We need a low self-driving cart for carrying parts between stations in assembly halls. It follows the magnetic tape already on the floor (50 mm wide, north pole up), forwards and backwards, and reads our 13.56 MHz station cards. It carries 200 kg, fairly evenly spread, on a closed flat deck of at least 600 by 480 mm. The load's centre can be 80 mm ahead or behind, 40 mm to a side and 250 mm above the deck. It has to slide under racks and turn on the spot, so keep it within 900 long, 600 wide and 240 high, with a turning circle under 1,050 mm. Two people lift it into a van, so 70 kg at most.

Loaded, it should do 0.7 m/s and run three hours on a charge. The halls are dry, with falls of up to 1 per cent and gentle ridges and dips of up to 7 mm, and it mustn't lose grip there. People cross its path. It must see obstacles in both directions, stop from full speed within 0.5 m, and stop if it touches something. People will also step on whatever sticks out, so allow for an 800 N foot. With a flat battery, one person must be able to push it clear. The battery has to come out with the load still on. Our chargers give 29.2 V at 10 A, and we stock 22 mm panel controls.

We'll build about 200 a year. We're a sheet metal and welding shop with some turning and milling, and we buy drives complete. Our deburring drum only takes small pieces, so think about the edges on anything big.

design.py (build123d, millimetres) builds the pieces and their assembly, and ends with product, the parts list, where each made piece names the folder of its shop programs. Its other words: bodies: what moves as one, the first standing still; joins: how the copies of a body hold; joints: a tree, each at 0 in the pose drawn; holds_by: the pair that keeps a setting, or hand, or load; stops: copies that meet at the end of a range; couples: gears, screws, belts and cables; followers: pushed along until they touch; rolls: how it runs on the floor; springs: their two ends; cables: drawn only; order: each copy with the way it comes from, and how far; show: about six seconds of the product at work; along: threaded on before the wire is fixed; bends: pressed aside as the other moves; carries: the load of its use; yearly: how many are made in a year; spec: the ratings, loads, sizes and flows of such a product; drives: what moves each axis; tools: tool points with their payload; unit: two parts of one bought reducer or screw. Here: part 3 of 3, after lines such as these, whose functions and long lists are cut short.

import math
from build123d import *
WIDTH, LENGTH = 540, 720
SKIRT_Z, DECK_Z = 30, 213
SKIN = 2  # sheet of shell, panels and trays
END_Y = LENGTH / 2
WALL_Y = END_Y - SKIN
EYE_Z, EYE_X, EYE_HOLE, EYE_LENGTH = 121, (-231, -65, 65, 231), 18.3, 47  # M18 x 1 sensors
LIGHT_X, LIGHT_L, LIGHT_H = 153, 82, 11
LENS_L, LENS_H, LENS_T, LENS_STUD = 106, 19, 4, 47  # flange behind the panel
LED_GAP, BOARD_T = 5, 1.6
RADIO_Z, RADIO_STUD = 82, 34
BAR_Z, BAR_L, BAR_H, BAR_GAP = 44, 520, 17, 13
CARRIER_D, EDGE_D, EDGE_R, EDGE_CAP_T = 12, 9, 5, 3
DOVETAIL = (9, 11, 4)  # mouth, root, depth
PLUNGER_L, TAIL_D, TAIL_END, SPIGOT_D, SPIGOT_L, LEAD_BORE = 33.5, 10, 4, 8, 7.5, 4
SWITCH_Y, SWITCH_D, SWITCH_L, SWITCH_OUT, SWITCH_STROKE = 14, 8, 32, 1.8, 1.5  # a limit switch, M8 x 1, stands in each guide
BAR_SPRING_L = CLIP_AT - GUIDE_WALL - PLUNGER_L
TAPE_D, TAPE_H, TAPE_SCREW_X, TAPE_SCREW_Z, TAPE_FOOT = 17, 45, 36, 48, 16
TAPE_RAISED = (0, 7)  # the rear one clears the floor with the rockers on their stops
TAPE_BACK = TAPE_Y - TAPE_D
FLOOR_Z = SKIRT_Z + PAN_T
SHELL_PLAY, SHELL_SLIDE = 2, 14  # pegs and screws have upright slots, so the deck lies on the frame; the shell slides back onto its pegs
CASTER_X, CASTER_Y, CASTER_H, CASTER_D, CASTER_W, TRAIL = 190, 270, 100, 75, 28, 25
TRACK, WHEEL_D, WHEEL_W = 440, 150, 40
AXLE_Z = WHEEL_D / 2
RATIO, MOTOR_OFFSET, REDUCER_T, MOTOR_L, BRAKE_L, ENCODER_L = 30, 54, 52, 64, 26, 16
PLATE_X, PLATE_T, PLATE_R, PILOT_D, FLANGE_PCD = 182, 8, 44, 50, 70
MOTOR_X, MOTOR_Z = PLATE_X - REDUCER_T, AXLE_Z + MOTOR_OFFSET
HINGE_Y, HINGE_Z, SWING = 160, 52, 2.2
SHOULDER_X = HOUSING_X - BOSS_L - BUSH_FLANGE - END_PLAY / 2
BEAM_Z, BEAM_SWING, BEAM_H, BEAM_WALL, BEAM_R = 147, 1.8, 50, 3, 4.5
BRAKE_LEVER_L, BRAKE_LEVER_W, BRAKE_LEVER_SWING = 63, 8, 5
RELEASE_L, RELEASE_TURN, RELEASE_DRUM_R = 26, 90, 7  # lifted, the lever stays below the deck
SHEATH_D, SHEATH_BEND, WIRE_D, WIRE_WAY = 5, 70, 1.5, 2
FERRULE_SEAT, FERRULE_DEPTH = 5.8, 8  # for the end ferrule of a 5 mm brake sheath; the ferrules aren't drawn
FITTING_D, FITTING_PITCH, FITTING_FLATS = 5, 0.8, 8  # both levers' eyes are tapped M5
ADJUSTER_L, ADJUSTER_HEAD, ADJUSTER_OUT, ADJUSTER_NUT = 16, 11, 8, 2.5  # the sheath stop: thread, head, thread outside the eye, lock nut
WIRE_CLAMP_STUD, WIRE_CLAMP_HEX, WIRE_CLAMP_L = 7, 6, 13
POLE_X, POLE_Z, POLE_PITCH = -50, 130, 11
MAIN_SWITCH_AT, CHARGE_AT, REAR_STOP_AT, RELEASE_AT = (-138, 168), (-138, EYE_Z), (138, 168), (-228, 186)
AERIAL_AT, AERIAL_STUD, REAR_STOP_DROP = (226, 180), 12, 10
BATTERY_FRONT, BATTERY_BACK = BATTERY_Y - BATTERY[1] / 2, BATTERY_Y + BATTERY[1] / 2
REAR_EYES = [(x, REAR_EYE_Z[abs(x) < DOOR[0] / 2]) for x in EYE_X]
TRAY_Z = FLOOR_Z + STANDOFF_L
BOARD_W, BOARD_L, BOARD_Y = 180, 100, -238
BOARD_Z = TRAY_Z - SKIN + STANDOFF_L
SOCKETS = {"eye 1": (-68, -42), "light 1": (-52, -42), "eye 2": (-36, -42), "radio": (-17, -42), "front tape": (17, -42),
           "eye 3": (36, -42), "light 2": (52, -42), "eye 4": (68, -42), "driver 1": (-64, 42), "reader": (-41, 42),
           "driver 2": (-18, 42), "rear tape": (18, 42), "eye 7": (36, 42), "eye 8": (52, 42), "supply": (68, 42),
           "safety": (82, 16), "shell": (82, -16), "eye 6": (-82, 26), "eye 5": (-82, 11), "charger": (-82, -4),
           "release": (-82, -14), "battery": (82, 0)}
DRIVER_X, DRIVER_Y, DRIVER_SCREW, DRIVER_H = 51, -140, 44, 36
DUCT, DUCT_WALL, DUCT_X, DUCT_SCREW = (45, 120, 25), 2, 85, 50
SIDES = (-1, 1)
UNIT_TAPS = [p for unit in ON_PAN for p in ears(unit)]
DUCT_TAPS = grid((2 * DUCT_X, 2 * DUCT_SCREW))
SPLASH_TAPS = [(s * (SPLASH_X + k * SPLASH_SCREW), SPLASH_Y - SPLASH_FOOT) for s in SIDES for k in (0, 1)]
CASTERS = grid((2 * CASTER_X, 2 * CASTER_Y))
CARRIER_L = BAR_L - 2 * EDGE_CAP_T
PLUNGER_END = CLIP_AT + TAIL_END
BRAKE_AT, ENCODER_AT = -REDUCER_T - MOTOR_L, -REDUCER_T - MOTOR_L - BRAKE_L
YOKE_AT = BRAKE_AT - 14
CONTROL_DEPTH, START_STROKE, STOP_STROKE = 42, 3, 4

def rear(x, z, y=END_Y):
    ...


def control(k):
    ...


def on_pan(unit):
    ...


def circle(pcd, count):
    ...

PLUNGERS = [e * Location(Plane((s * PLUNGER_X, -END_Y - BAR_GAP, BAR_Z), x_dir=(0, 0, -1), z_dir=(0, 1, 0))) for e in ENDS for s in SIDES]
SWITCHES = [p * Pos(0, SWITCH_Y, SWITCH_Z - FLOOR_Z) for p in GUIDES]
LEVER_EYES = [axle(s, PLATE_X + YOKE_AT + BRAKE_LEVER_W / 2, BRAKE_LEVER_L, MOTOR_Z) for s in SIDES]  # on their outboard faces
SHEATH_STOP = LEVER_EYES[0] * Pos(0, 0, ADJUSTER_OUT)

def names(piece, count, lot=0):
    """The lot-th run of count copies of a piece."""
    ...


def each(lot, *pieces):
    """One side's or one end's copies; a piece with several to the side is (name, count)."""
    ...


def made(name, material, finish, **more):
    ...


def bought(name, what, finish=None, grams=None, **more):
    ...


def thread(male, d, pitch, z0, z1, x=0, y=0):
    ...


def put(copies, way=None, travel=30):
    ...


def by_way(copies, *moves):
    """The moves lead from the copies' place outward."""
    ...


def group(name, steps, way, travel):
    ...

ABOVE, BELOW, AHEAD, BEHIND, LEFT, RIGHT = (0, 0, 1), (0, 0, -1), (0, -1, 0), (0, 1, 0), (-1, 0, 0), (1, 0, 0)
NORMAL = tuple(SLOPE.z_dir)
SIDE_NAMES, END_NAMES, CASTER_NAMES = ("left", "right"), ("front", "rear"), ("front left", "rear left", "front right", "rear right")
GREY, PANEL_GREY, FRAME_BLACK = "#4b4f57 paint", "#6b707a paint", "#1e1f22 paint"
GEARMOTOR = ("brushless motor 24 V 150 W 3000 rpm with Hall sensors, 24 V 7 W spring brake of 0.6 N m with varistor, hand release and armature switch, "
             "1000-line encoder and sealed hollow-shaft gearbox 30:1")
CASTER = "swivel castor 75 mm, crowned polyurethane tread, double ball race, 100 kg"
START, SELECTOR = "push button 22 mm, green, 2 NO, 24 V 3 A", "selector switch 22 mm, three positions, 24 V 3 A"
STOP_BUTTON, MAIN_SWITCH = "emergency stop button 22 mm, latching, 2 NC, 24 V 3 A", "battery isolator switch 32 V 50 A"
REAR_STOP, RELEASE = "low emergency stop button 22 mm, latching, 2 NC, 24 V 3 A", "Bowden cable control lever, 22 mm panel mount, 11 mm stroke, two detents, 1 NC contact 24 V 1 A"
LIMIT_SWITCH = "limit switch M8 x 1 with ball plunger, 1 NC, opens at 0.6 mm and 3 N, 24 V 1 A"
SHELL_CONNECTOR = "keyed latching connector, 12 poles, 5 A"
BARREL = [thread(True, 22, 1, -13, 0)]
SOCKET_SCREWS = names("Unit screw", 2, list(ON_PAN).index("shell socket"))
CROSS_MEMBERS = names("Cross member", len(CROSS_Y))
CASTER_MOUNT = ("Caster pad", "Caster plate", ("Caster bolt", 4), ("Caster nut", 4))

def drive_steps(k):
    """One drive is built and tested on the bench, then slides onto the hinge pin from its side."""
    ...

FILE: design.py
def axle_steps():
    """The front axle is welded, reamed and bushed on the bench. It comes in from the side under the buffers, rises into its hanger and is pinned."""
    ends, bushes = names("Beam end", 2), names("Hinge bush", 2, 2)
    steps = [put("Axle beam-1"), put("Axle sleeve-1", BEHIND, 40), put(ends[0], LEFT), put(ends[1], RIGHT), put(["Caster pad-1", "Caster pad-3"], BELOW),
             put(bushes[0], AHEAD), put(bushes[1], BEHIND)]
    return [{"group": "front axle", "steps": steps}, by_way("@front axle", (0, 0, -12), (520, 0, 0)),
            put("Pivot pin-1", BEHIND, 70), put("Pin keeper-2", ABOVE, 15), put(names("Keeper screw", 2, 1), BEHIND, 15)]


def bumper_steps(k):
    """The switches are set, and their nuts locked with an open spanner from inboard, before the casters go on."""
    one = lambda *pieces: each(k, *pieces)
    out, inward = (AHEAD, BEHIND)[k], (BEHIND, AHEAD)[k]
    caps, way_out = one(("Edge cap", 2)), [(0, 45 * inward[1], 0), (0, 0, 170)]
    steps = [put(one("Edge carrier")), put(one(("Plunger", 2)), inward), put(caps[k], LEFT, 10), put(caps[1 - k], RIGHT, 10),
             put(one("Contact edge"), out, 20)]  # its leads go through the plungers, then its rubber foot is pressed into the dovetail
    return [put(one(("Bumper spring", 2)), out, 50), *group(f"{END_NAMES[k]} bar", steps, out, 70), put(one(("Plunger clip", 2)), ABOVE, 20),
            *[by_way(each(n, "Bumper switch", "Switch tip"), (0, 0, 12), *way_out) for n in (2 * k, 2 * k + 1)], by_way(one(("Switch nut", 2)), (0, 0, 25), *way_out)]


def lead(d, colour, *corners, on="frame", held=1, to="frame", radius=None):
    """A cable along the corners, rounded to over three diameters; its first held points ride on the body on, its last on the body to."""
    line = [Vector(p) for p in corners]
    ways = [(b - a).normalized() for a, b in zip(line, line[1:])]
    through = [(line[0], ways[0])]
    for corner, before, after in zip(line[1:], ways, ways[1:]):
        reach = (radius or 3.3 * d) * math.tan(math.radians(before.get_angle(after)) / 2)
        through += [(corner - before * reach, before), (corner + after * reach, after)]
    through.append((line[-1], ways[-1]))
    bodies = [*[on] * held, *["frame"] * (len(through) - held - 1), to]
    return {"d": d, "finish": f"{colour} rubber", "through": [[body, *place] for body, place in zip(bodies, through)]}


def over(terminal, z):
    """Down onto a terminal from the height z."""
    return [(*terminal[:2], z), terminal]


def off(terminal, z):
    return over(terminal, z)[::-1]


def socket(name):
    return SOCKETS[name][0], BOARD_Y + SOCKETS[name][1], BOARD_Z + BOARD_T


def post(unit, x, y, z):
    """A terminal of a unit on the pan."""
    return tuple((on_pan(unit) * Pos(x, y, z)).position)


def driver_post(s, x, y=24):
    return s * DRIVER_X + x, DRIVER_Y + y, TRAY_Z + DRIVER_H


def relay_post(row, k):
    """Row 0 lies toward the middle, and terminal 0 toward the rear."""
    return post("relay", 26 - 7.5 * k, 11 - 22 * row, 68)


def across(x, z, terminal):
    """Along the vehicle at x and the height z, then across to a terminal."""
    return [(x, terminal[1], z), *over(terminal, z)]


def trunk(s, slot, z):
    """Forward through the duct on side s, side by side with the others, and up to z."""
    x = s * (DUCT_X - 17.5 + 5 * slot)
    return [(x, DROP_Y, TRUNK_Z), (x, RISE_Y, TRUNK_Z), (x, RISE_Y, z)]


def from_rear(lane, s, slot, z, terminal):
    """Along the battery in the lane (x, z), down into the trunk, and on at the height z to a terminal."""
    way = trunk(s, slot, z)
    return [(s * lane[0], DROP_Y, lane[1]), *way, *(across(way[0][0], z, terminal) if terminal[1] > -185 else over(terminal, z))]


def shell_lead(k, colour):
    """From a control's underside in a loop to the plug, so that the shell lifts far enough for a hand to pull it."""
    start, bend = ((control(k) * Pos(0, -10 - down, -30)).position for down in (0, 19.5 - 5.5 * k))
    return lead(4, colour, start, bend, (155, bend.Y, bend.Z), (155, -302, bend.Z), *over(post("shell socket", -7, -5 * k, 42), bend.Z))


def bowden():
    """Sheath and wire of the one release cable. The sheath stands in compression between the control's case and the stop on the left brake lever,
    which it pushes to +x; it is tied nowhere, so its wide bend follows that lever. The wire runs from the drum through sheath and stop,
    and straight on across the gap to its clamp on the right brake lever, which it pulls to -x."""
    x, z = RELEASE_AT
    seat, mouth = ((SHEATH_STOP * Pos(0, 0, at)).position for at in (ADJUSTER_HEAD - FERRULE_DEPTH, -ADJUSTER_L))
    sheath = lead(SHEATH_D, "black", (x, BUTTON_Y + FERRULE_DEPTH, z), (x, 250, z), (x, seat.Y, seat.Z), seat, to="left brake lever", radius=SHEATH_BEND)
    (_, *start), *sheathed = sheath["through"]
    bare = [["left brake lever", mouth, RIGHT], ["right brake lever", (LEVER_EYES[1] * Pos(0, 0, WIRE_CLAMP_L)).position, RIGHT]]
    return [sheath, {"d": WIRE_D, "finish": "steel", "through": [["release lever", *start], *sheathed, *bare]}]


def switch_top(k, outward=-1):
    """The inner terminal of a bumper switch, or the outer one."""
    return tuple((SWITCHES[k] * Pos(1.3 * outward * SIDES[k % 2], 0, SWITCH_L)).position)


def edge_lead(k):
    """From the contact edge through a plunger, and in a loop to that plunger's switch."""
    edge, tail = (tuple((PLUNGERS[k] * Pos(0, 0, z)).position) for z in (DOVETAIL[2] - CARRIER_D, PLUNGER_END + 16))
    return lead(2, "yellow", edge, tail, (*tail[:2], 96), *over(switch_top(k, 1), 96), on=f"{END_NAMES[k // 2]} bumper", held=2)


def motor_leads(k):
    s, arm = SIDES[k], f"{SIDE_NAMES[k]} arm"
    gland, brake_x, encoder_x = MOTOR_Z + 44, s * (PLATE_X + BRAKE_AT - 22), s * (PLATE_X + ENCODER_AT - ENCODER_L / 2)
    brake, torque_off = relay_post(1, k), relay_post(1, 3 - k)
    return [lead(7, "orange", (s * (MOTOR_X - 52), 0, gland), (s * 52, 0, gland), *over(driver_post(s, -3), gland), on=arm, held=3),
            lead(4, "black", *off((brake_x, 0, MOTOR_Z - 33), 72), (brake_x, -62, 72), (s * 36, -96, 158 + 5 * k), *over(brake, 158 + 5 * k), on=arm, held=3),
            lead(4.5, "grey", *off((encoder_x, 0, MOTOR_Z - 30), 70), (encoder_x, -55, 70), *over(driver_post(s, 9), 108), on=arm, held=3),
            lead(4, "grey", *off(driver_post(s, -6, -26), 96), *over(socket(f"driver {k + 1}"), 96)),
            lead(3, "yellow", *off(driver_post(s, 6, -26), 148 + 5 * k), (s * DRIVER_X + 30, torque_off[1], 148 + 5 * k), *over(torque_off, 148 + 5 * k))]


EYE_END, PLUG_Y, BUTTON_Y = END_Y - EYE_LENGTH, BATTERY_BACK + 7, END_Y - CONTROL_DEPTH
DROP_Y, RISE_Y, TRUNK_Z = 112, -84, 42
PLUS_Z, MINUS_Z = POLE_Z + POLE_PITCH / 2, POLE_Z - POLE_PITCH / 2

# Supply and wiring
#   25.6 V 30 A: battery > polarised plug > 30 A fuse > main switch > contactor > bus block > two drivers (10 A each, 20 A peak), in 4 and 2.5 mm2.
#   29.2 V 10 A: charge socket > 15 A fuse > battery, in 2.5 mm2, ahead of the main switch: the vehicle charges when it is off, and stays dead.
#   The charger's plug grounds the pilot contact, an input of the main board.
#   A 39 ohm resistor across the contactor charges the drivers' capacitors and feeds nothing else: with 5 mA of bleed a driver, it closes on 0.4 V.
#   The fuse box hangs behind the main switch, on the contactor's live stud:
#   25.6 V 0.2 A: 3 A fuse > the logic supply of both drivers, which also feeds their Hall sensors and encoders.
#   25.6 V 0.6 A: 3 A fuse > a contact of the safety relay > both brakes (black). Nothing else feeds them.
#   A varistor (S07K30) across each brake's coil spares that contact, and doesn't delay the brake as a diode would.
#   12 V 3 A: 5 A fuse > converter > main board with a 2 A fuse, which makes 5 V and 3.3 V and feeds sensors, lights, radio and safety relay.
#   A lead from the converter's input brings the battery's voltage to the main board's own divider.
# Each driver runs its motor (orange) and reads Hall sensors and encoder (grey); the main board commands it by RS-485.
# Tape sensors, card reader and radio are on RS-485; obstacle sensors, start button, selector and the release lever's contact go to optocoupled inputs.
# Each RS-485 socket has a TVS array at its pins, and each pin-out on the main board has a plug of its own series or pin count.
# An obstacle sensor conducts while the way is clear, so a broken lead stops the vehicle.
# Stop circuit (yellow): the safety relay watches two contacts of each stop button, each contact edge in series with its bar's two switches,
# and the main board's permit. Its four contacts hold the contactor's coil, the two safe torque off channels of both drivers, and the brakes.
# The start button's second contact resets it through the contactor's mirror contact and both brakes' armature switches (two more cores in their leads),
# so a welded contactor, or a brake that is stuck or held open, bars a restart.
# The selector chooses tape or remote control. With neither (its middle, or a broken lead), with a charger plugged in, the release lever off its rest,
# the tape lost or an obstacle that the drives don't stop for, the board withdraws its permit; a watchdog opens it if the processor hangs.
# The release lever needs no current: its one cable closes the two brake levers, the sheath pushing the left one and the wire pulling the right,
# each with 12 N over half of the 11 mm stroke. It stays up while a stopped vehicle is pushed clear, and the buzzer sounds if the main switch is on.
# Leads are drawn without their end plugs, lugs and the ties that hold them to the frame
CABLES = [
    # Battery, main switch and charger; the leads to the fuse holder pass outside the hinge bracket
    *[lead(4.5, colour, (POLE_X - 9, PLUG_Y, z), (-118, PLUG_Y, z), (-118, 228, z), (pole[0], 196, z), *over(pole, z))
      for colour, z, pole in (("red", PLUS_Z, post("fuse", -2, 15, 28)), ("black", MINUS_Z, post("fuse", -8, -16, 28)))],
    lead(4.5, "red", *off(post("fuse", 6, -1, 28), MAIN_SWITCH_AT[1] - 10), (-142, 200, MAIN_SWITCH_AT[1] - 10),
         *[(MAIN_SWITCH_AT[0], y, MAIN_SWITCH_AT[1] - 10) for y in (240, END_Y - 40)]),
    lead(4.5, "red", *[(MAIN_SWITCH_AT[0], y, MAIN_SWITCH_AT[1] + 10) for y in (END_Y - 40, 250)], (-125, 205, 170),
         *from_rear((125, 170), -1, 6, 118, post("contactor", 17, 3, 54))),
    lead(4.5, "black", *off(post("fuse", 11, -16, 28), 96), (-116, DROP_Y, 96), *trunk(-1, 7, 104), (-102.5, -124, 104), (-116, -140, 104), *over(post("bus", -4, -9, 26), 98)),
    *[lead(3.5, colour, (CHARGE_AT[0] + 4 * s, END_Y - 24, EYE_Z), (CHARGE_AT[0] + 4 * s, 314, EYE_Z), (3 * s - 126, 286, z), (3 * s - 126, 226, z), (pole[0], 196, z), *over(pole, z))
      for s, colour, z, pole in ((-1, "red", 114, post("fuse", -9, -1, 28)), (1, "black", 106, post("fuse", -14, -16, 28)))],
    lead(3, "grey", (CHARGE_AT[0], END_Y - 24, EYE_Z - 5), (CHARGE_AT[0], 326, EYE_Z - 5), (-98, 290, 106), *from_rear((98, 106), -1, 3, 131, socket("charger"))),
    # The brakes' hand release: sheath, wire and contact
    *bowden(),
    lead(3, "grey", (RELEASE_AT[0], BUTTON_Y, RELEASE_AT[1] - 6), (RELEASE_AT[0], 306, RELEASE_AT[1] - 6), (-208, 306, 168), (-110, 306, 168), (-110, DROP_Y, 168),
         *trunk(-1, 5, 124), (-92.5, socket("release")[1], 110), socket("release")),
    # Contactor, fuse box and drivers
    lead(4.5, "red", *off(post("contactor", -17, 3, 54), 112), *over(post("bus", -22, 9, 26), 112)),
    lead(4.5, "red", *off(post("contactor", 11, 3, 54), 108), *over(post("fuse box", 15, 9, 30), 108)),
    lead(3.5, "black", *off(post("bus", 24, -9, 26), 84), *over(post("fuse box", 23, -9, 30), 84)),
    *[lead(2, "red", *off(post("contactor", 14 * s, 13, 54), 98), *over(post("resistor", 10 * s, 0, 18), 98)) for s in SIDES],
    lead(3.5, "red", *off(post("bus", 4, 9, 26), 109), *over(driver_post(-1, -22), 109)),
    lead(3.5, "black", *off(post("bus", 19, -9, 26), 114), *over(driver_post(-1, -16), 114)),
    lead(3.5, "red", *off(post("bus", -9, 9, 26), 136), (-10, -158, 136), *over(driver_post(1, -31), 136)),
    lead(3.5, "black", *off(post("bus", -13, -9, 26), 136), (-6, -162, 136), *over(driver_post(1, -25), 136)),
    lead(5, "black", *off(post("fuse box", -24, 9, 30), 142), (-150, -186, 142), (130, -186, 142), *over(post("converter", -18, 0, 28), 142)),
    lead(4, "black", *off(post("fuse box", -14, 9, 30), 148), (-150, -180, 148), (150, -180, 148), *over(relay_post(1, 6), 148)),
    *[lead(3, "black", *off(post("fuse box", x, 9, 30), z), *over(driver_post(s, 13 * s, -26), z)) for s, x, z in ((-1, -5, 156), (1, 3, 170))],
    lead(2.5, "black", *off(post("converter", -18, -8, 28), 98), (170, -215, 98), *over(socket("battery"), 98)),
    lead(4, "black", *off(post("converter", 18, 0, 28), 108), (148, -150, 108), (148, -190, 108), (100, -192, 108), *over(socket("supply"), 108)),
    *motor_leads(0), *motor_leads(1),
    # Sensors, lights and radio
    *[lead(4, "black", (x, -EYE_END, EYE_Z), *[(at, 14 - EYE_END, z) for at, z in ((x, EYE_Z), (x, 150), (x * 0.43, 150), (x * 0.43, 116))], *over(socket(name), 85))
      for x, name in ((EYE_X[0], "eye 1"), (EYE_X[3], "eye 4"))],
    *[lead(4, "black", (x, -EYE_END, EYE_Z), (x, 16 - EYE_END, EYE_Z), *over(socket(name), 92)) for x, name in ((EYE_X[1], "eye 2"), (EYE_X[2], "eye 3"))],
    *[lead(3, "white", (s * LIGHT_X, LENS_T + LED_GAP + BOARD_T - WALL_Y, EYE_Z), (s * LIGHT_X, -322, EYE_Z), (s * 110, -315, 112), *over(socket(f"light {k + 1}"), 80)) for k, s in enumerate(SIDES)],
    lead(4, "grey", (-10, 21 - WALL_Y, RADIO_Z), (-10, -312, RADIO_Z), *over(socket("radio"), RADIO_Z)),
    lead(4, "grey", (0, 4 - TAPE_BACK, TAPE_SCREW_Z), (0, -307, TAPE_SCREW_Z), (0, -307, 92), *over(socket("front tape"), 92)),
    lead(4, "grey", *off(post("reader", -20, 0, 22), 80), (-10, -58, 80), (0, -100, 108), (0, -160, 108), *over(socket("reader"), 108)),
    lead(4, "grey", (0, TAPE_BACK - 4, TAPE_SCREW_Z + TAPE_RAISED[1]), (0, 280, TAPE_SCREW_Z + TAPE_RAISED[1]),
         *[(DUCT_X - 17.5, HINGE_Y + y, FLOOR_Z + 2.5) for y in (30, -20)], *trunk(1, 0, 102), (DUCT_X - 17.5, -150, 102), *over(socket("rear tape"), 102)),
    *[lead(4, "black", (x, EYE_END, z), (x, EYE_END - 14, z), (s * 70, 280, 172), *from_rear((70, 172), s, slot, level, socket(name)))
      for (x, z), s, slot, level, name in ((REAR_EYES[1], -1, 0, 121, "eye 6"), (REAR_EYES[2], 1, 1, 108, "eye 7"))],
    *[lead(4, "black", (x, EYE_END, z), (x, EYE_END - 15, z), (s * 150, EYE_END - 15, 146), (s * 94, EYE_END - 15, 146), *from_rear((94, 146), s, slot, level, socket(name)))
      for (x, z), s, slot, level, name in ((REAR_EYES[0], -1, 1, 126, "eye 5"), (REAR_EYES[3], 1, 3, 114, "eye 8"))],
    lead(3, "black", (AERIAL_AT[0], END_Y - 12, AERIAL_AT[1]), (AERIAL_AT[0], 306, AERIAL_AT[1]), (78, 306, 176), (78, DROP_Y, 176), *trunk(1, 2, 120), (77.5, -190, 120),
         (0, -270, 118), (0, 10 - WALL_Y, 118), (0, 10 - WALL_Y, RADIO_Z + 25)),
    # Bumpers, stop buttons and the safety relay
    *[edge_lead(k) for k in range(4)],
    lead(2, "yellow", *off(switch_top(0), 98), (-112, -326, 98), (-112, -300, 98), (-100, -268, 104), (-50, -245, 112), (-30, -215, 132), (190, -200, 132), *over(relay_post(1, 7), 132)),
    lead(2, "yellow", *off(switch_top(1), 98), (116, -326, 98), (116, -300, 98), (122, -250, 110), (140, -210, 126), *over(relay_post(0, 6), 126)),
    lead(2, "yellow", *off(switch_top(2), 98), (106, 300, 98), *from_rear((106, 98), 1, 6, 126, relay_post(0, 1))),
    lead(2, "yellow", *off(switch_top(3), 98), (-93, 300, 98), (-93, DROP_Y, 98), *trunk(-1, 2, 142), (-77.5, -133, 142), (160, -133, 142), *over(relay_post(1, 4), 142)),
    lead(4, "yellow", *[(x, y, REAR_STOP_AT[1]) for x, y in ((REAR_STOP_AT[0], BUTTON_Y), (REAR_STOP_AT[0], BUTTON_Y - 26), (102, BUTTON_Y - 26))],
         *from_rear((102, REAR_STOP_AT[1]), 1, 4, 136, relay_post(0, 3))),
    lead(4, "yellow", *off(relay_post(1, 5), 180), *over(post("contactor", 0, -15, 54), 180)),
    lead(4, "grey", *off(relay_post(0, 5), 138), (196, -196, 138), (130, -222, 138), *over(socket("safety"), 110)),
    shell_lead(-1, "grey"), shell_lead(0, "grey"), shell_lead(1, "yellow"),
    lead(4, "yellow", *off(post("shell socket", 10, 3, 32), 82), (108, -318, 82), (105, -262, 82), (105, -215, 116), *over(relay_post(0, 4), 116)),
    lead(4, "grey", *off(post("shell socket", 10, -3, 32), 90), (104, -320, 90), (98, -290, 90), *over(socket("shell"), 90)),
]

product = {
    "name": "Low-profile magnetic-tape AGV, 200 kg",
    "yearly": 200,
    "pieces": {
        **made("Shell", "steel DC01", GREY), **made("Shell lug", "steel DC01", GREY), **made("Corner cleat", "steel DC01", GREY),
        **made("Front panel", "steel DC01", PANEL_GREY), **made("Slope rest", "steel DC01", PANEL_GREY), **made("Rear panel", "steel DC01", PANEL_GREY),
        **made("Battery door", "steel DC01", GREY), **made("Door pad", "foam", "black foam"),
        **made("Light lens", "acrylic", "#ececec plastic"), **made("Window", "PC", "#303030 plastic"),
        **made("LED board", "FR4", "white plastic"), **made("Main board", "FR4", "green plastic"),
        **made("Base pan", "mild steel S235", FRAME_BLACK), **made("Nose post", "mild steel S235", FRAME_BLACK), **made("Caster shield", "mild steel S235", FRAME_BLACK),
        **made("Centre post", "mild steel S235", FRAME_BLACK), **made("Deck rail", "mild steel S235", FRAME_BLACK), **made("Cross member", "mild steel S235", FRAME_BLACK),
        **made("Hinge bracket", "mild steel S235", FRAME_BLACK), **made("Tail post", "mild steel S235", FRAME_BLACK), **made("Axle hanger", "mild steel S235", FRAME_BLACK),
        **made("Axle beam", "mild steel S235", "zinc steel"), **made("Beam end", "mild steel S235", "zinc steel"), **made("Axle sleeve", "mild steel S235", "zinc steel"),
        **made("Pivot pin", "steel C45", "blackened steel"), **made("Axle buffer", "rubber NR", "black rubber"),
        **made("Swing plate", "mild steel S235", "zinc steel"), **made("Caster pad", "mild steel S235", "zinc steel"), **made("Hinge boss", "mild steel S235", "zinc steel"),
        **made("Hinge pin", "steel C45", "blackened steel"), **made("Pin keeper", "mild steel S235", "zinc steel"), **made("Stop pad", "rubber NBR", "black rubber"),
        **made("Bearing housing", "aluminium 6061-T6", "aluminium"), **made("Wheel shaft", "steel C45", "blackened steel"), **made("Shaft spacer", "steel C45", "blackened steel"),
        **made("Wheel hub", "steel C45", "blackened steel"), **made("End cap", "steel C45", "blackened steel"),
        **made("Wheel rim", "aluminium 6061-T6", "#232326 paint"),
        **made("Tyre", "TPU", "black rubber"),
        **made("Edge carrier", "aluminium 6061-T6", "#5a5f69 paint"), **made("Edge cap", "rubber EPDM", "#565a62 rubber"), **made("Plunger", "steel C45", "chrome"),
        **made("Plunger guide", "acetal (POM)", "black plastic"), **made("Bumper spring", "spring steel", "steel"),
        **made("Sensor bracket", "aluminium 5052-H32", "aluminium"), **made("Electronics tray", "aluminium 5052-H32", "aluminium"),
        **made("Splash wall", "aluminium 5052-H32", "aluminium"),
        **made("Battery shelf", "steel DC01", "zinc steel"), **made("Battery strap", "steel DC01", "zinc steel"),
        **bought("Reducer case", GEARMOTOR, "aluminium", 1450, threads=[thread(False, 6, 1, 0, -15, p.position.X, p.position.Y) for p in circle(FLANGE_PCD, 4)]),
        **bought("Reducer output", GEARMOTOR, "steel", 550), **bought("Motor stator", GEARMOTOR, "black paint", 1200), **bought("Motor rotor", GEARMOTOR, "steel", 450),
        **bought("Motor brake", GEARMOTOR, "zinc steel", 450), **bought("Motor encoder", GEARMOTOR, "black plastic", 60),
        **bought("Brake lever", GEARMOTOR, "zinc steel", 40, threads=[thread(False, FITTING_D, FITTING_PITCH, YOKE_AT + BRAKE_LEVER_W / 2, YOKE_AT - BRAKE_LEVER_W / 2, BRAKE_LEVER_L)]),
        **bought("Caster plate", CASTER, "zinc steel", 240), **bought("Caster fork", CASTER, "zinc steel", 280), **bought("Caster wheel", CASTER, "#26262a rubber", 180),
        **bought("Bearing outer ring", "BEARING 6004"), **bought("Bearing inner ring", "BEARING 6004"),
        **bought("Circlip", "circlip DIN 472 42 x 1.75", "blackened steel", 5, material="spring steel", flexible=True),
        **bought("Drive key", "parallel key DIN 6885 A 6 x 6 x 40", "steel", 11), **bought("Hub key", "parallel key DIN 6885 A 6 x 6 x 16", "steel", 4),
        **bought("Hinge bush", "flanged plain bearing 20 x 24 x 16, oiled sintered bronze", "bronze", 17, material="sintered bronze"),
        **bought("Plunger clip", "DIN6799 7"),
        **bought("Bumper switch", LIMIT_SWITCH, "nickel", 12, threads=[thread(True, SWITCH_D, 1, 0, SWITCH_L - 6)]), **bought("Switch tip", LIMIT_SWITCH, "steel", 1),
        **bought("Contact edge", "pressure-sensitive safety edge 17 x 9, 514 long, switches at 25 N, 8k2, 24 V, two single leads", "#e0922a rubber", 90, material="rubber EPDM"),
        **bought("Start button", START, "#45484f plastic", 25, threads=BARREL), **bought("Start cap", START, "#08b56e plastic", 4),
        **bought("Selector", SELECTOR, "chrome", 35, threads=BARREL), **bought("Selector knob", SELECTOR, "black plastic", 5),
        **bought("Stop button", STOP_BUTTON, "#45484f plastic", 35, threads=BARREL), **bought("Stop cap", STOP_BUTTON, "#d4464a plastic", 10),
        **bought("Rear stop", REAR_STOP, "#45484f plastic", 30, threads=BARREL), **bought("Rear stop cap", REAR_STOP, "#d4464a plastic", 9),
        **bought("Release control", RELEASE, "#45484f plastic", 45, threads=BARREL), **bought("Release lever", RELEASE, "#2458a8 plastic", 8),
        **bought("Sheath stop", "Bowden barrel adjuster M5 x 16 for a 5 mm sheath", "zinc steel", 5, threads=[thread(True, FITTING_D, FITTING_PITCH, -ADJUSTER_L, 0)]),
        **bought("Adjuster nut", "ISO4035 M5"),
        **bought("Wire clamp", "collet end fitting M5 x 7 for a 1.5 mm Bowden wire, with locking patch", "zinc steel", 6, threads=[thread(True, FITTING_D, FITTING_PITCH, -WIRE_CLAMP_STUD, 0)]),
        **bought("Main switch", MAIN_SWITCH, "black plastic", 90, threads=[thread(True, 22, 1, -SKIN, 5)]), **bought("Main knob", MAIN_SWITCH, "red plastic", 5),
        **bought("Charge socket", "keyed female charging socket, 2 poles and a pilot contact, 29.2 V 15 A", "nickel", 30, threads=BARREL),
        **bought("Panel nut", "panel nut M22 x 1", "nickel", 8, threads=[thread(False, 22, 1, 0, 4)]),
        **bought("Obstacle sensor", "diffuse infrared obstacle sensor M18, 12 V 25 mA, NPN normally closed, 0.8 m", "#1c1c1e plastic", 25, threads=[thread(True, 18, 1, -38, 0)]),
        **bought("Sensor nut", "panel nut M18 x 1", "black plastic", 2, threads=[thread(False, 18, 1, 0, 4)]),
        **bought("Tape sensor", "magnetic guide sensor, 8 points, 12 V 60 mA, RS-485", "#6f747c plastic", 130,
                 threads=[{"male": False, "d": 4, "pitch": 0.7, "from": [s * TAPE_SCREW_X, 0, TAPE_SCREW_Z], "to": [s * TAPE_SCREW_X, -9, TAPE_SCREW_Z]} for s in SIDES]),
        **bought("Card reader", "RFID card reader 13.56 MHz, 12 V 80 mA, RS-485", "black plastic", 110),
        **bought("Radio", "radio modem 433 MHz, 12 V 60 mA, RS-485", "black plastic", 60),
        **bought("Aerial", "flat panel-mount aerial 433 MHz with coaxial lead", "black plastic", 30, threads=[thread(True, AERIAL_STUD, 1, -12, 0)]),
        **bought("Aerial nut", "panel nut M12 x 1", "nickel", 2, threads=[thread(False, AERIAL_STUD, 1, 0, 3)]),
        **bought("Motor driver", "brushless motor driver 24 V 10 A, 20 A peak, with a logic supply input of 24 V 2 W, two safe torque off inputs and RS-485", "black paint", 250),
        **bought("Battery", "lithium iron phosphate battery 25.6 V 18.4 Ah, cased, with 40 A protection board and thermistor", "#2458a8 plastic", 4500),
        **bought("Battery plug", "polarised two-pole battery plug XT90, 45 A", "yellow plastic", 15),
        **bought("Fuse holder", "covered two-way fuse holder 32 V with fuses of 30 and 15 A and a negative stud", "black plastic", 70),
        **bought("Contactor", "sealed DC contactor 24 V 50 A with mirror contact and terminal covers, coil 12 V 3 W with suppressor", "#2a2a2c plastic", 220),
        **bought("Precharge resistor", "wirewound resistor 39 ohm 25 W in an aluminium case", "aluminium", 15),
        **bought("Fuse box", "covered blade fuse box 32 V with fuses of 5, 3 and 3 A and a negative bar", "black plastic", 70),
        **bought("Converter", "DC-DC converter 24 V to 12 V 3 A, potted", "aluminium", 110),
        **bought("Bus block", "covered terminal block, 2 poles, 60 A", "#8c9096 plastic", 110),
        **bought("Safety relay", "safety relay 12 V 2 W, two stop channels, two 8k2 edge inputs, enable, reset with feedback loop, four NO contacts 6 A", "yellow plastic", 160),
        **bought("Shell socket", SHELL_CONNECTOR, "white plastic", 20), **bought("Shell plug", SHELL_CONNECTOR, "white plastic", 8),
        **bought("Cable duct", "slotted wiring duct 45 x 25, 120 long", "grey plastic", 35, material="PVC"),
        **bought("Panel stud", "weld stud ISO 13918 PT M5 x 12", "steel", 2, material="mild steel S235", threads=[thread(True, 5, 0.8, 1, 12)]),
        **bought("Shell peg", "projection weld pin 6 x 14 with tapered nose", "steel", 5, material="mild steel S235"),
        **bought("Stud nut", "flanged lock nut DIN 6926 M5", "zinc steel", 2, threads=[thread(False, 5, 0.8, 0, 7)]),
        **bought("Small stud", "weld stud ISO 13918 PT M3 x 16", "steel", 1, material="mild steel S235", threads=[thread(True, 3, 0.5, 1, 16)]),
        **bought("LED spacer", "nylon spacer 3.2 x 6 x 5", "white plastic", 0.1, material="PA6"),
        # Every screw without a lock nut has a locking patch on its thread (DIN 267-28)
        **{name: {"bought": size} for size, pieces in {
            "ISO7380 M3x6": ["Board screw"], "ISO7380 M4x6": ["Bracket screw", "Duct screw", "Shelf screw", "Wall screw"], "ISO7380 M4x10": ["Tray screw"],
            "ISO7380 M4x8": ["Tape screw", "Driver screw", "Strap screw", "Unit screw"], "ISO7380 M4x16": ["Door screw"],
            "ISO7380 M5x10": ["Shell screw", "Panel screw", "Keeper screw"], "ISO7380 M6x12": ["Wheel screw"], "ISO7380 M8x20": ["End screw"],
            "ISO4762 M4x25": ["Guide screw"], "ISO4762 M6x25": ["Housing screw"], "ISO4762 M8x20": ["Caster bolt"],
            "ISO10511 M3": ["LED nut", "Radio nut"], "ISO7040 M8": ["Caster nut"], "ISO4035 M8x1": ["Switch nut"],
            "CLINCH M4": ["Door nut", "Driver nut", "Strap nut"], "CLINCH M5": ["Lug nut"],
            "STANDOFF M3x10": ["Board standoff"], "STANDOFF M4x10": ["Tray standoff"]}.items() for name in pieces},
    },
    "bodies": {
        "frame": ["Base pan-1"],
        **{f"{side} arm": each(k, "Swing plate", "Hinge boss", ("Hinge bush", 2), "Reducer case", "Motor stator", "Motor brake", "Motor encoder",
                               "Bearing housing", ("Housing screw", 4), ("Bearing outer ring", 2), "Circlip")
           + each(2 * k + 1, *CASTER_MOUNT) for k, side in enumerate(SIDE_NAMES)},
        "front axle": ["Axle beam-1", "Axle sleeve-1", *names("Beam end", 2), *names("Hinge bush", 2, 2), *each(0, *CASTER_MOUNT), *each(2, *CASTER_MOUNT)],
        "left brake lever": ["Brake lever-1", "Sheath stop-1", "Adjuster nut-1"], "right brake lever": ["Brake lever-2", "Wire clamp-1"],
        **{f"{side} wheel": each(k, "Wheel shaft", "Reducer output", "Drive key", "Hub key", ("Bearing inner ring", 2), "Shaft spacer", "Wheel hub", "End cap", "End screw",
                                 "Wheel rim", "Tyre", ("Wheel screw", 6)) for k, side in enumerate(SIDE_NAMES)},
        **{f"{side} rotor": each(k, "Motor rotor") for k, side in enumerate(SIDE_NAMES)},
        **{f"{corner} fork": each(k, "Caster fork") for k, corner in enumerate(CASTER_NAMES)},
        **{f"{corner} caster": each(k, "Caster wheel") for k, corner in enumerate(CASTER_NAMES)},
        **{f"{end} bumper": each(k, "Edge carrier", "Contact edge", ("Edge cap", 2), ("Plunger", 2), ("Plunger clip", 2)) for k, end in enumerate(END_NAMES)},
        "start cap": ["Start cap-1"], "selector knob": ["Selector knob-1"], "stop cap": ["Stop cap-1"], "main knob": ["Main knob-1"],
        "rear stop cap": ["Rear stop cap-1"], "release lever": ["Release lever-1"], **{f"switch tip {k + 1}": each(k, "Switch tip") for k in range(4)},
    },
    "joins": [
        # Frame, axle and rockers: MAG fillet welds, the tubes held in a jig. Lugs, cleats and rests: spot welds. Pegs: projection welds. Studs: capacitor-discharge welds.
        *[["Base pan-1", f"{piece}-{k}", "weld"] for k in (1, 2) for piece in ("Nose post", "Caster shield", "Centre post", "Hinge bracket", "Tail post")],
        *[[f"{a}-{k}", f"{b}-{k}", "weld"] for k in (1, 2) for a, b in (("Nose post", "Deck rail"), ("Tail post", "Deck rail"), ("Swing plate", "Hinge boss"))],
        *[[f"{piece}-{k}", f"Caster pad-{2 * k - ahead}", "weld"] for k in (1, 2) for ahead, piece in enumerate(("Swing plate", "Beam end"))],
        *[["Axle beam-1", copy, "weld"] for copy in ("Axle sleeve-1", *names("Beam end", 2))], ["Axle hanger-1", "Cross member-1", "weld"],
        *[[member, rail, "weld"] for member in CROSS_MEMBERS for rail in names("Deck rail", 2)],
        *[[f"{piece}-{k}", member, "weld"] for k in (1, 2) for piece, member in (("Centre post", "Cross member-2"), ("Hinge bracket", "Cross member-4"))],
        *[["Shell-1", copy, "weld"] for copy in names("Shell lug", 6) + names("Corner cleat", 2)],
        *[["Front panel-1", copy, "weld"] for copy in names("Panel stud", 4) + names("Small stud", 6) + names("Slope rest", 2)],
        *[[f"Shell lug-{k}", copy, "press"] for k, copy in enumerate(names("Lug nut", 4), 1)],
        *[[f"Shell lug-{k}", copy, "weld"] for k, copy in enumerate(names("Shell peg", 2), 5)],
        *[["Rear panel-1", copy, "press"] for copy in names("Door nut", 4)],
        *[["Battery shelf-1", copy, "press"] for copy in names("Strap nut", 4)],
        *[["Electronics tray-1", copy, "press"] for copy in names("Tray standoff", 4) + names("Board standoff", 6) + names("Driver nut", 4)],
        # The bearings' outer rings only slide into their H7 seat, between its shoulder and the circlip.
        *[[f"{seat}-{k + 1}", copy, "press"] for k in (0, 1) for seat, piece in (("Hinge boss", "Hinge bush"), ("Wheel shaft", "Bearing inner ring"), ("Edge carrier", "Plunger"))
          for copy in names(piece, 2, k)],
        *[["Axle sleeve-1", copy, "press"] for copy in names("Hinge bush", 2, 2)],
        *[[f"Deck rail-{k + 1}", copy, "glue"] for k in (0, 1) for copy in names("Stop pad", 3, k)],
        *[["Cross member-1", copy, "glue"] for copy in names("Axle buffer", 2)],
        *[[f"Tyre-{k}", f"Wheel rim-{k}", "overmould"] for k in (1, 2)],
        *[[f"Edge carrier-{k + 1}", copy, "glue"] for k in (0, 1) for copy in names("Edge cap", 2, k)],
        ["Window-1", "Front panel-1", "glue"], ["Door pad-1", "Battery door-1", "glue"],
        ["Battery plug-1", "Battery-1", "press"],  # held by its sprung contacts
        *[["Shell-1", copy, "rests"] for copy in names("Deck rail", 2) + CROSS_MEMBERS],  # and is held by its pegs and screws
    ],
    "joints": [
        *[joint for s, side in zip(SIDES, SIDE_NAMES) for joint in (
            {"name": f"{side} suspension", "type": "hinge", "on": "frame", "moves": f"{side} arm", "at": [s * SHOULDER_X, HINGE_Y, HINGE_Z], "axis": RIGHT, "range": [-SWING, SWING]},
            {"name": f"{side} wheel", "type": "hinge", "on": f"{side} arm", "moves": f"{side} wheel", "at": [s * TRACK / 2, 0, AXLE_Z], "axis": RIGHT},
            {"name": f"{side} rotor", "type": "hinge", "on": f"{side} arm", "moves": f"{side} rotor", "at": [s * MOTOR_X, 0, MOTOR_Z], "axis": RIGHT},
            {"name": f"{side} brake lever", "type": "hinge", "on": f"{side} arm", "moves": f"{side} brake lever", "at": [s * (PLATE_X + YOKE_AT), 0, MOTOR_Z], "axis": [0, 0, s],
             "range": [0, BRAKE_LEVER_SWING]})],
        {"name": "front axle", "type": "hinge", "on": "frame", "moves": "front axle", "at": [0, -CASTER_Y, BEAM_Z], "axis": BEHIND, "range": [-BEAM_SWING, BEAM_SWING]},
        *[joint for (x, y), corner in zip(CASTERS, CASTER_NAMES) for joint in (
            {"name": f"{corner} swivel", "type": "hinge", "on": "front axle" if y < 0 else f"{SIDE_NAMES[x > 0]} arm", "moves": f"{corner} fork", "at": [x, y, CASTER_H - 9], "axis": ABOVE},
            {"name": f"{corner} caster", "type": "hinge", "on": f"{corner} fork", "moves": f"{corner} caster", "at": [x, y + TRAIL, CASTER_D / 2], "axis": RIGHT})],
        # A bar that is hit at one end also swings 2 degrees in its slotted guides
        *[{"name": f"{end} bumper", "type": "slide", "on": "frame", "moves": f"{end} bumper", "at": [0, s * END_Y, BAR_Z], "axis": [0, -s, 0], "range": [0, BAR_GAP]}
          for s, end in zip(SIDES, END_NAMES)],
        {"name": "start", "type": "slide", "on": "frame", "moves": "start cap", "at": control(-1).position, "axis": NORMAL, "range": [-START_STROKE, 0]},
        {"name": "selector", "type": "hinge", "on": "frame", "moves": "selector knob", "at": control(0).position, "axis": NORMAL, "range": [-45, 45]},
        {"name": "stop", "type": "slide", "on": "frame", "moves": "stop cap", "at": control(1).position, "axis": NORMAL, "range": [-STOP_STROKE, 0]},
        {"name": "main switch", "type": "hinge", "on": "frame", "moves": "main knob", "at": rear(*MAIN_SWITCH_AT).position, "axis": BEHIND, "range": [0, 90]},
        {"name": "rear stop", "type": "slide", "on": "frame", "moves": "rear stop cap", "at": rear(*REAR_STOP_AT).position, "axis": BEHIND, "range": [-STOP_STROKE, 0]},
        {"name": "release", "type": "hinge", "on": "frame", "moves": "release lever", "at": rear(*RELEASE_AT).position, "axis": BEHIND, "range": [0, RELEASE_TURN],
         "holds_by": ["Release control-1", "Release lever-1"]},
        *[{"name": f"bumper switch {k}", "type": "slide", "on": "frame", "moves": f"switch tip {k}", "at": p.position, "axis": ABOVE, "range": [0, SWITCH_STROKE]}
          for k, p in enumerate(SWITCHES, 1)],
    ],

    "followers": [{"joint": f"bumper switch {k + 1}", "between": each(k, "Switch tip", "Plunger"), "toward": -1} for k in range(4)],
    # On a level floor the six wheels hold the rockers and the front axle at 0; they swing where the floor has a dip or a ridge.
    "stops": [
        *[{"joint": f"{side} suspension", "at": at, "between": [f"Swing plate-{k + 1}", pad]} for k, side in enumerate(SIDE_NAMES) for at, pad in zip((-SWING, SWING), names("Stop pad", 3, k))],
        *[{"joint": "front axle", "at": -s * BEAM_SWING, "between": [f"Beam end-{k + 1}", names("Stop pad", 3, k)[-1]]} for k, s in enumerate(SIDES)],
        *[stop for k, end in enumerate(END_NAMES) for stop in (
            {"joint": f"{end} bumper", "at": 0, "between": [f"Plunger clip-{2 * k + 1}", f"Plunger guide-{2 * k + 1}"]},
            {"joint": f"{end} bumper", "at": BAR_GAP, "between": [f"Edge carrier-{k + 1}", f"{end.title()} panel-1"]})],
    ],
    "bends": [[copy, "Axle beam-1"] for copy in names("Axle buffer", 2)],
    "couples": [couple for k, side in enumerate(SIDE_NAMES) for couple in (
        {"follows": f"{side} rotor", "drive": f"{side} wheel", "ratio": -RATIO, "between": each(k, "Motor rotor", "Reducer output"), "unit": True},
        {"follows": f"{side} brake lever", "drive": "release", "ratio": RELEASE_DRUM_R / (2 * BRAKE_LEVER_L), "cable": True})],  # the two levers share one stroke
    # 0.48 N m x 30 x 0.8 at the wheel; 3000 rpm give 100 rpm and 0.79 m/s. Loaded, a 1% slope and 0.3 m/s2 ask 6.8 N m.
    # Each tyre then carries 400 N (330 in reverse), so that needs a friction of 0.23 (0.27); with the load 100 ahead, 0.35 at most.
    # The brakes give 18 N m a wheel, as much as a tyre passes on. Loaded, it stops from 0.79 m/s in 0.2 m at a friction of 0.6, and in 0.3 m at 0.4,
    "drives": [{"joint": f"{side} wheel", "by": each(k, "Motor stator", "Motor rotor"), "rated": 11.5, "peak": 20, "speed": 600, "brake": True} for k, side in enumerate(SIDE_NAMES)],
    "tools": [{"on": "Shell-1", "at": [0, 0, DECK_Z], "payload_kg": 200}],
    "rolls": {"along": AHEAD, "wheels": [*[[f"{side} wheel", f"Tyre-{k + 1}"] for k, side in enumerate(SIDE_NAMES)],
                                         *[[f"{corner} caster", f"Caster wheel-{k + 1}"] for k, corner in enumerate(CASTER_NAMES)]]},
    "springs": [
        *[{"copy": f"Bumper spring-{k + 1}", "from": ["frame", (p * Pos(0, 0, PLUNGER_L + BAR_SPRING_L)).position], "to": [f"{END_NAMES[k // 2]} bumper", (p * Pos(0, 0, PLUNGER_L)).position]}
          for k, p in enumerate(PLUNGERS)],
    ],
    "cables": CABLES,
    "order": [
        put("Base pan-1"), put([copy for piece in ("Nose post", "Caster shield", "Centre post", "Hinge bracket", "Tail post") for copy in names(piece, 2)], ABOVE),
        put(names("Deck rail", 2), ABOVE), put(CROSS_MEMBERS, ABOVE), put("Axle hanger-1", BELOW), put(names("Stop pad", 6) + names("Axle buffer", 2), BELOW, 10),
        put("Hinge pin-1", RIGHT, 340), put("Pin keeper-1", ABOVE, 15), put(names("Keeper screw", 2), RIGHT, 15), *axle_steps(),
        *group("electronics", [put("Electronics tray-1"), put(names("Tray standoff", 4), ABOVE), put(names("Board standoff", 6), BELOW), put(names("Driver nut", 4), BELOW),
                               put("Main board-1", ABOVE), put(names("Board screw", 6), ABOVE), put(names("Motor driver", 2), ABOVE), put(names("Driver screw", 4), ABOVE)], AHEAD, 280),
        put(names("Tray screw", 4), BELOW),
        *group("battery bay", [put("Battery shelf-1"), put(names("Strap nut", 4), BELOW), put(names("Battery strap", 2), ABOVE), put(names("Strap screw", 4), ABOVE)], BEHIND, 260),
        put(names("Shelf screw", 4), ABOVE, 15),
        *[step for k, end in enumerate(END_NAMES) for step in group(f"{end} tape sensor", [
            put(each(k, "Sensor bracket")), put(each(k, "Tape sensor"), (AHEAD, BEHIND)[k]), put(each(k, ("Tape screw", 2)), (BEHIND, AHEAD)[k])], ABOVE, 40)],
        put(names("Bracket screw", 4), ABOVE, 15), put(names("Plunger guide", 4), ABOVE), put(names("Guide screw", 8), ABOVE),
        put(["Shell socket-1", "Shell plug-1"], ABOVE, 200),  # the plug hangs on the shell's leads and goes in just before the shell comes down
        put(SOCKET_SCREWS, ABOVE, 200),
        *group("front", [put("Front panel-1"), put(names("Panel stud", 4) + names("Small stud", 6) + names("Slope rest", 2), BEHIND), put("Window-1", BEHIND), put(names("Light lens", 2), BEHIND),
                         put(names("LED spacer", 4), BEHIND), put(names("LED board", 2), BEHIND), put(names("LED nut", 4), BEHIND), put("Radio-1", BEHIND), put(names("Radio nut", 2), BEHIND),
                         put(names("Obstacle sensor", 4), AHEAD, 60), put(names("Sensor nut", 4), BEHIND, 60)], AHEAD, 60),
        put(names("Stud nut", 4), BEHIND, 180),
        put(["Card reader-1", "Fuse holder-1", "Bus block-1"], ABOVE, 200), by_way(names("Cable duct", 2), (0, 0, 40), (0, -10, 0), (0, 0, 160)),
        put(["Fuse box-1", "Splash wall-1"], LEFT, 140), put(["Contactor-1", "Precharge resistor-1"], LEFT, 100),
        put(["Converter-1", "Splash wall-2"], RIGHT, 140), put("Safety relay-1", RIGHT, 100),
        put([copy for copy in names("Unit screw", len(UNIT_TAPS)) if copy not in SOCKET_SCREWS] + names("Duct screw", len(DUCT_TAPS)) + names("Wall screw", len(SPLASH_TAPS)), ABOVE, 200),
        *drive_steps(0), *drive_steps(1),
        *group("rear", [put("Rear panel-1"), put(names("Door nut", 4), AHEAD), put(names("Obstacle sensor", 4, 1), BEHIND, 60), put(names("Sensor nut", 4, 1), AHEAD, 60),
                        put(["Main switch-1", "Main knob-1"], AHEAD, 40), put("Panel nut-4", BEHIND), put(["Charge socket-1", "Aerial-1"], BEHIND, 40),
                        put(["Rear stop-1", "Rear stop cap-1"], BEHIND, 60), put(["Release control-1", "Release lever-1"], BEHIND, 60),
                        put([*names("Panel nut", 7)[4:], "Aerial nut-1"], AHEAD, 50)], BEHIND, 60),
        put(names("Panel screw", 4), BEHIND), *bumper_steps(0), *bumper_steps(1),
        *[put(each(k, "Caster plate", "Caster fork", "Caster wheel"), BELOW, 80) for k in range(4)], put(names("Caster bolt", 16), BELOW), put(names("Caster nut", 16), ABOVE, 20),
        put("Battery-1", BEHIND, 260), put("Battery plug-1", BEHIND),
        *group("door", [put("Battery door-1"), put("Door pad-1", AHEAD)], BEHIND, 40), put(names("Door screw", 4), BEHIND),
        {"group": "cover", "steps": [
            put("Shell-1"), put(names("Corner cleat", 2) + names("Shell lug", 6), BELOW, 25), put(names("Lug nut", 4) + names("Shell peg", 2), AHEAD, 15),
            *[put([f"{body}-1", f"{cap}-1"], NORMAL, 60) for body, cap in (("Start button", "Start cap"), ("Selector", "Selector knob"), ("Stop button", "Stop cap"))],
            put(names("Panel nut", 3), [-v for v in NORMAL], 50)]},
        by_way("@cover", (0, -SHELL_SLIDE, 0), (0, 0, 200)), put(names("Shell screw", 4), BEHIND),
    ],
    "show": [
        {"move": {"selector": -45, "start": -START_STROKE}, "seconds": 0.4}, {"move": {"start": 0}, "seconds": 0.2}, {"light": True, "seconds": 0.3},
        {"move": {"roll": 700}, "seconds": 2},
        {"move": {"front bumper": BAR_GAP}, "seconds": 0.3},
        {"move": {"front bumper": 0, **{f"{corner} swivel": 180 for corner in CASTER_NAMES}}, "seconds": 0.8},
        {"move": {"roll": 0}, "seconds": 2}, {"move": {"stop": -STOP_STROKE}, "seconds": 0.3},
    ],
    # in a full brake stop either way no caster lifts, and none carries over 930 N. Empty, the body holds its nose down with 68 N m, or 34 kg on the rear edge.
    "carries": [{"on": ["Shell-1"], "newtons": 1962}],
    "spec": {
        "size": [LENGTH + 2 * (BAR_GAP + CARRIER_D + EDGE_D), WIDTH, DECK_Z],
        "grams": 55000,
        "loads": [{"on": "Edge carrier-1", "newtons": 800, "way": BELOW, "at": [CARRIER_L / 2 - 20, -END_Y - BAR_GAP - CARRIER_D / 2, BAR_Z + BAR_H / 2]}],  # a foot on the bumper's end
        "volts": 25.6, "watts": 390,  # two motors at 150 W and 80%, and the logic
    },
}
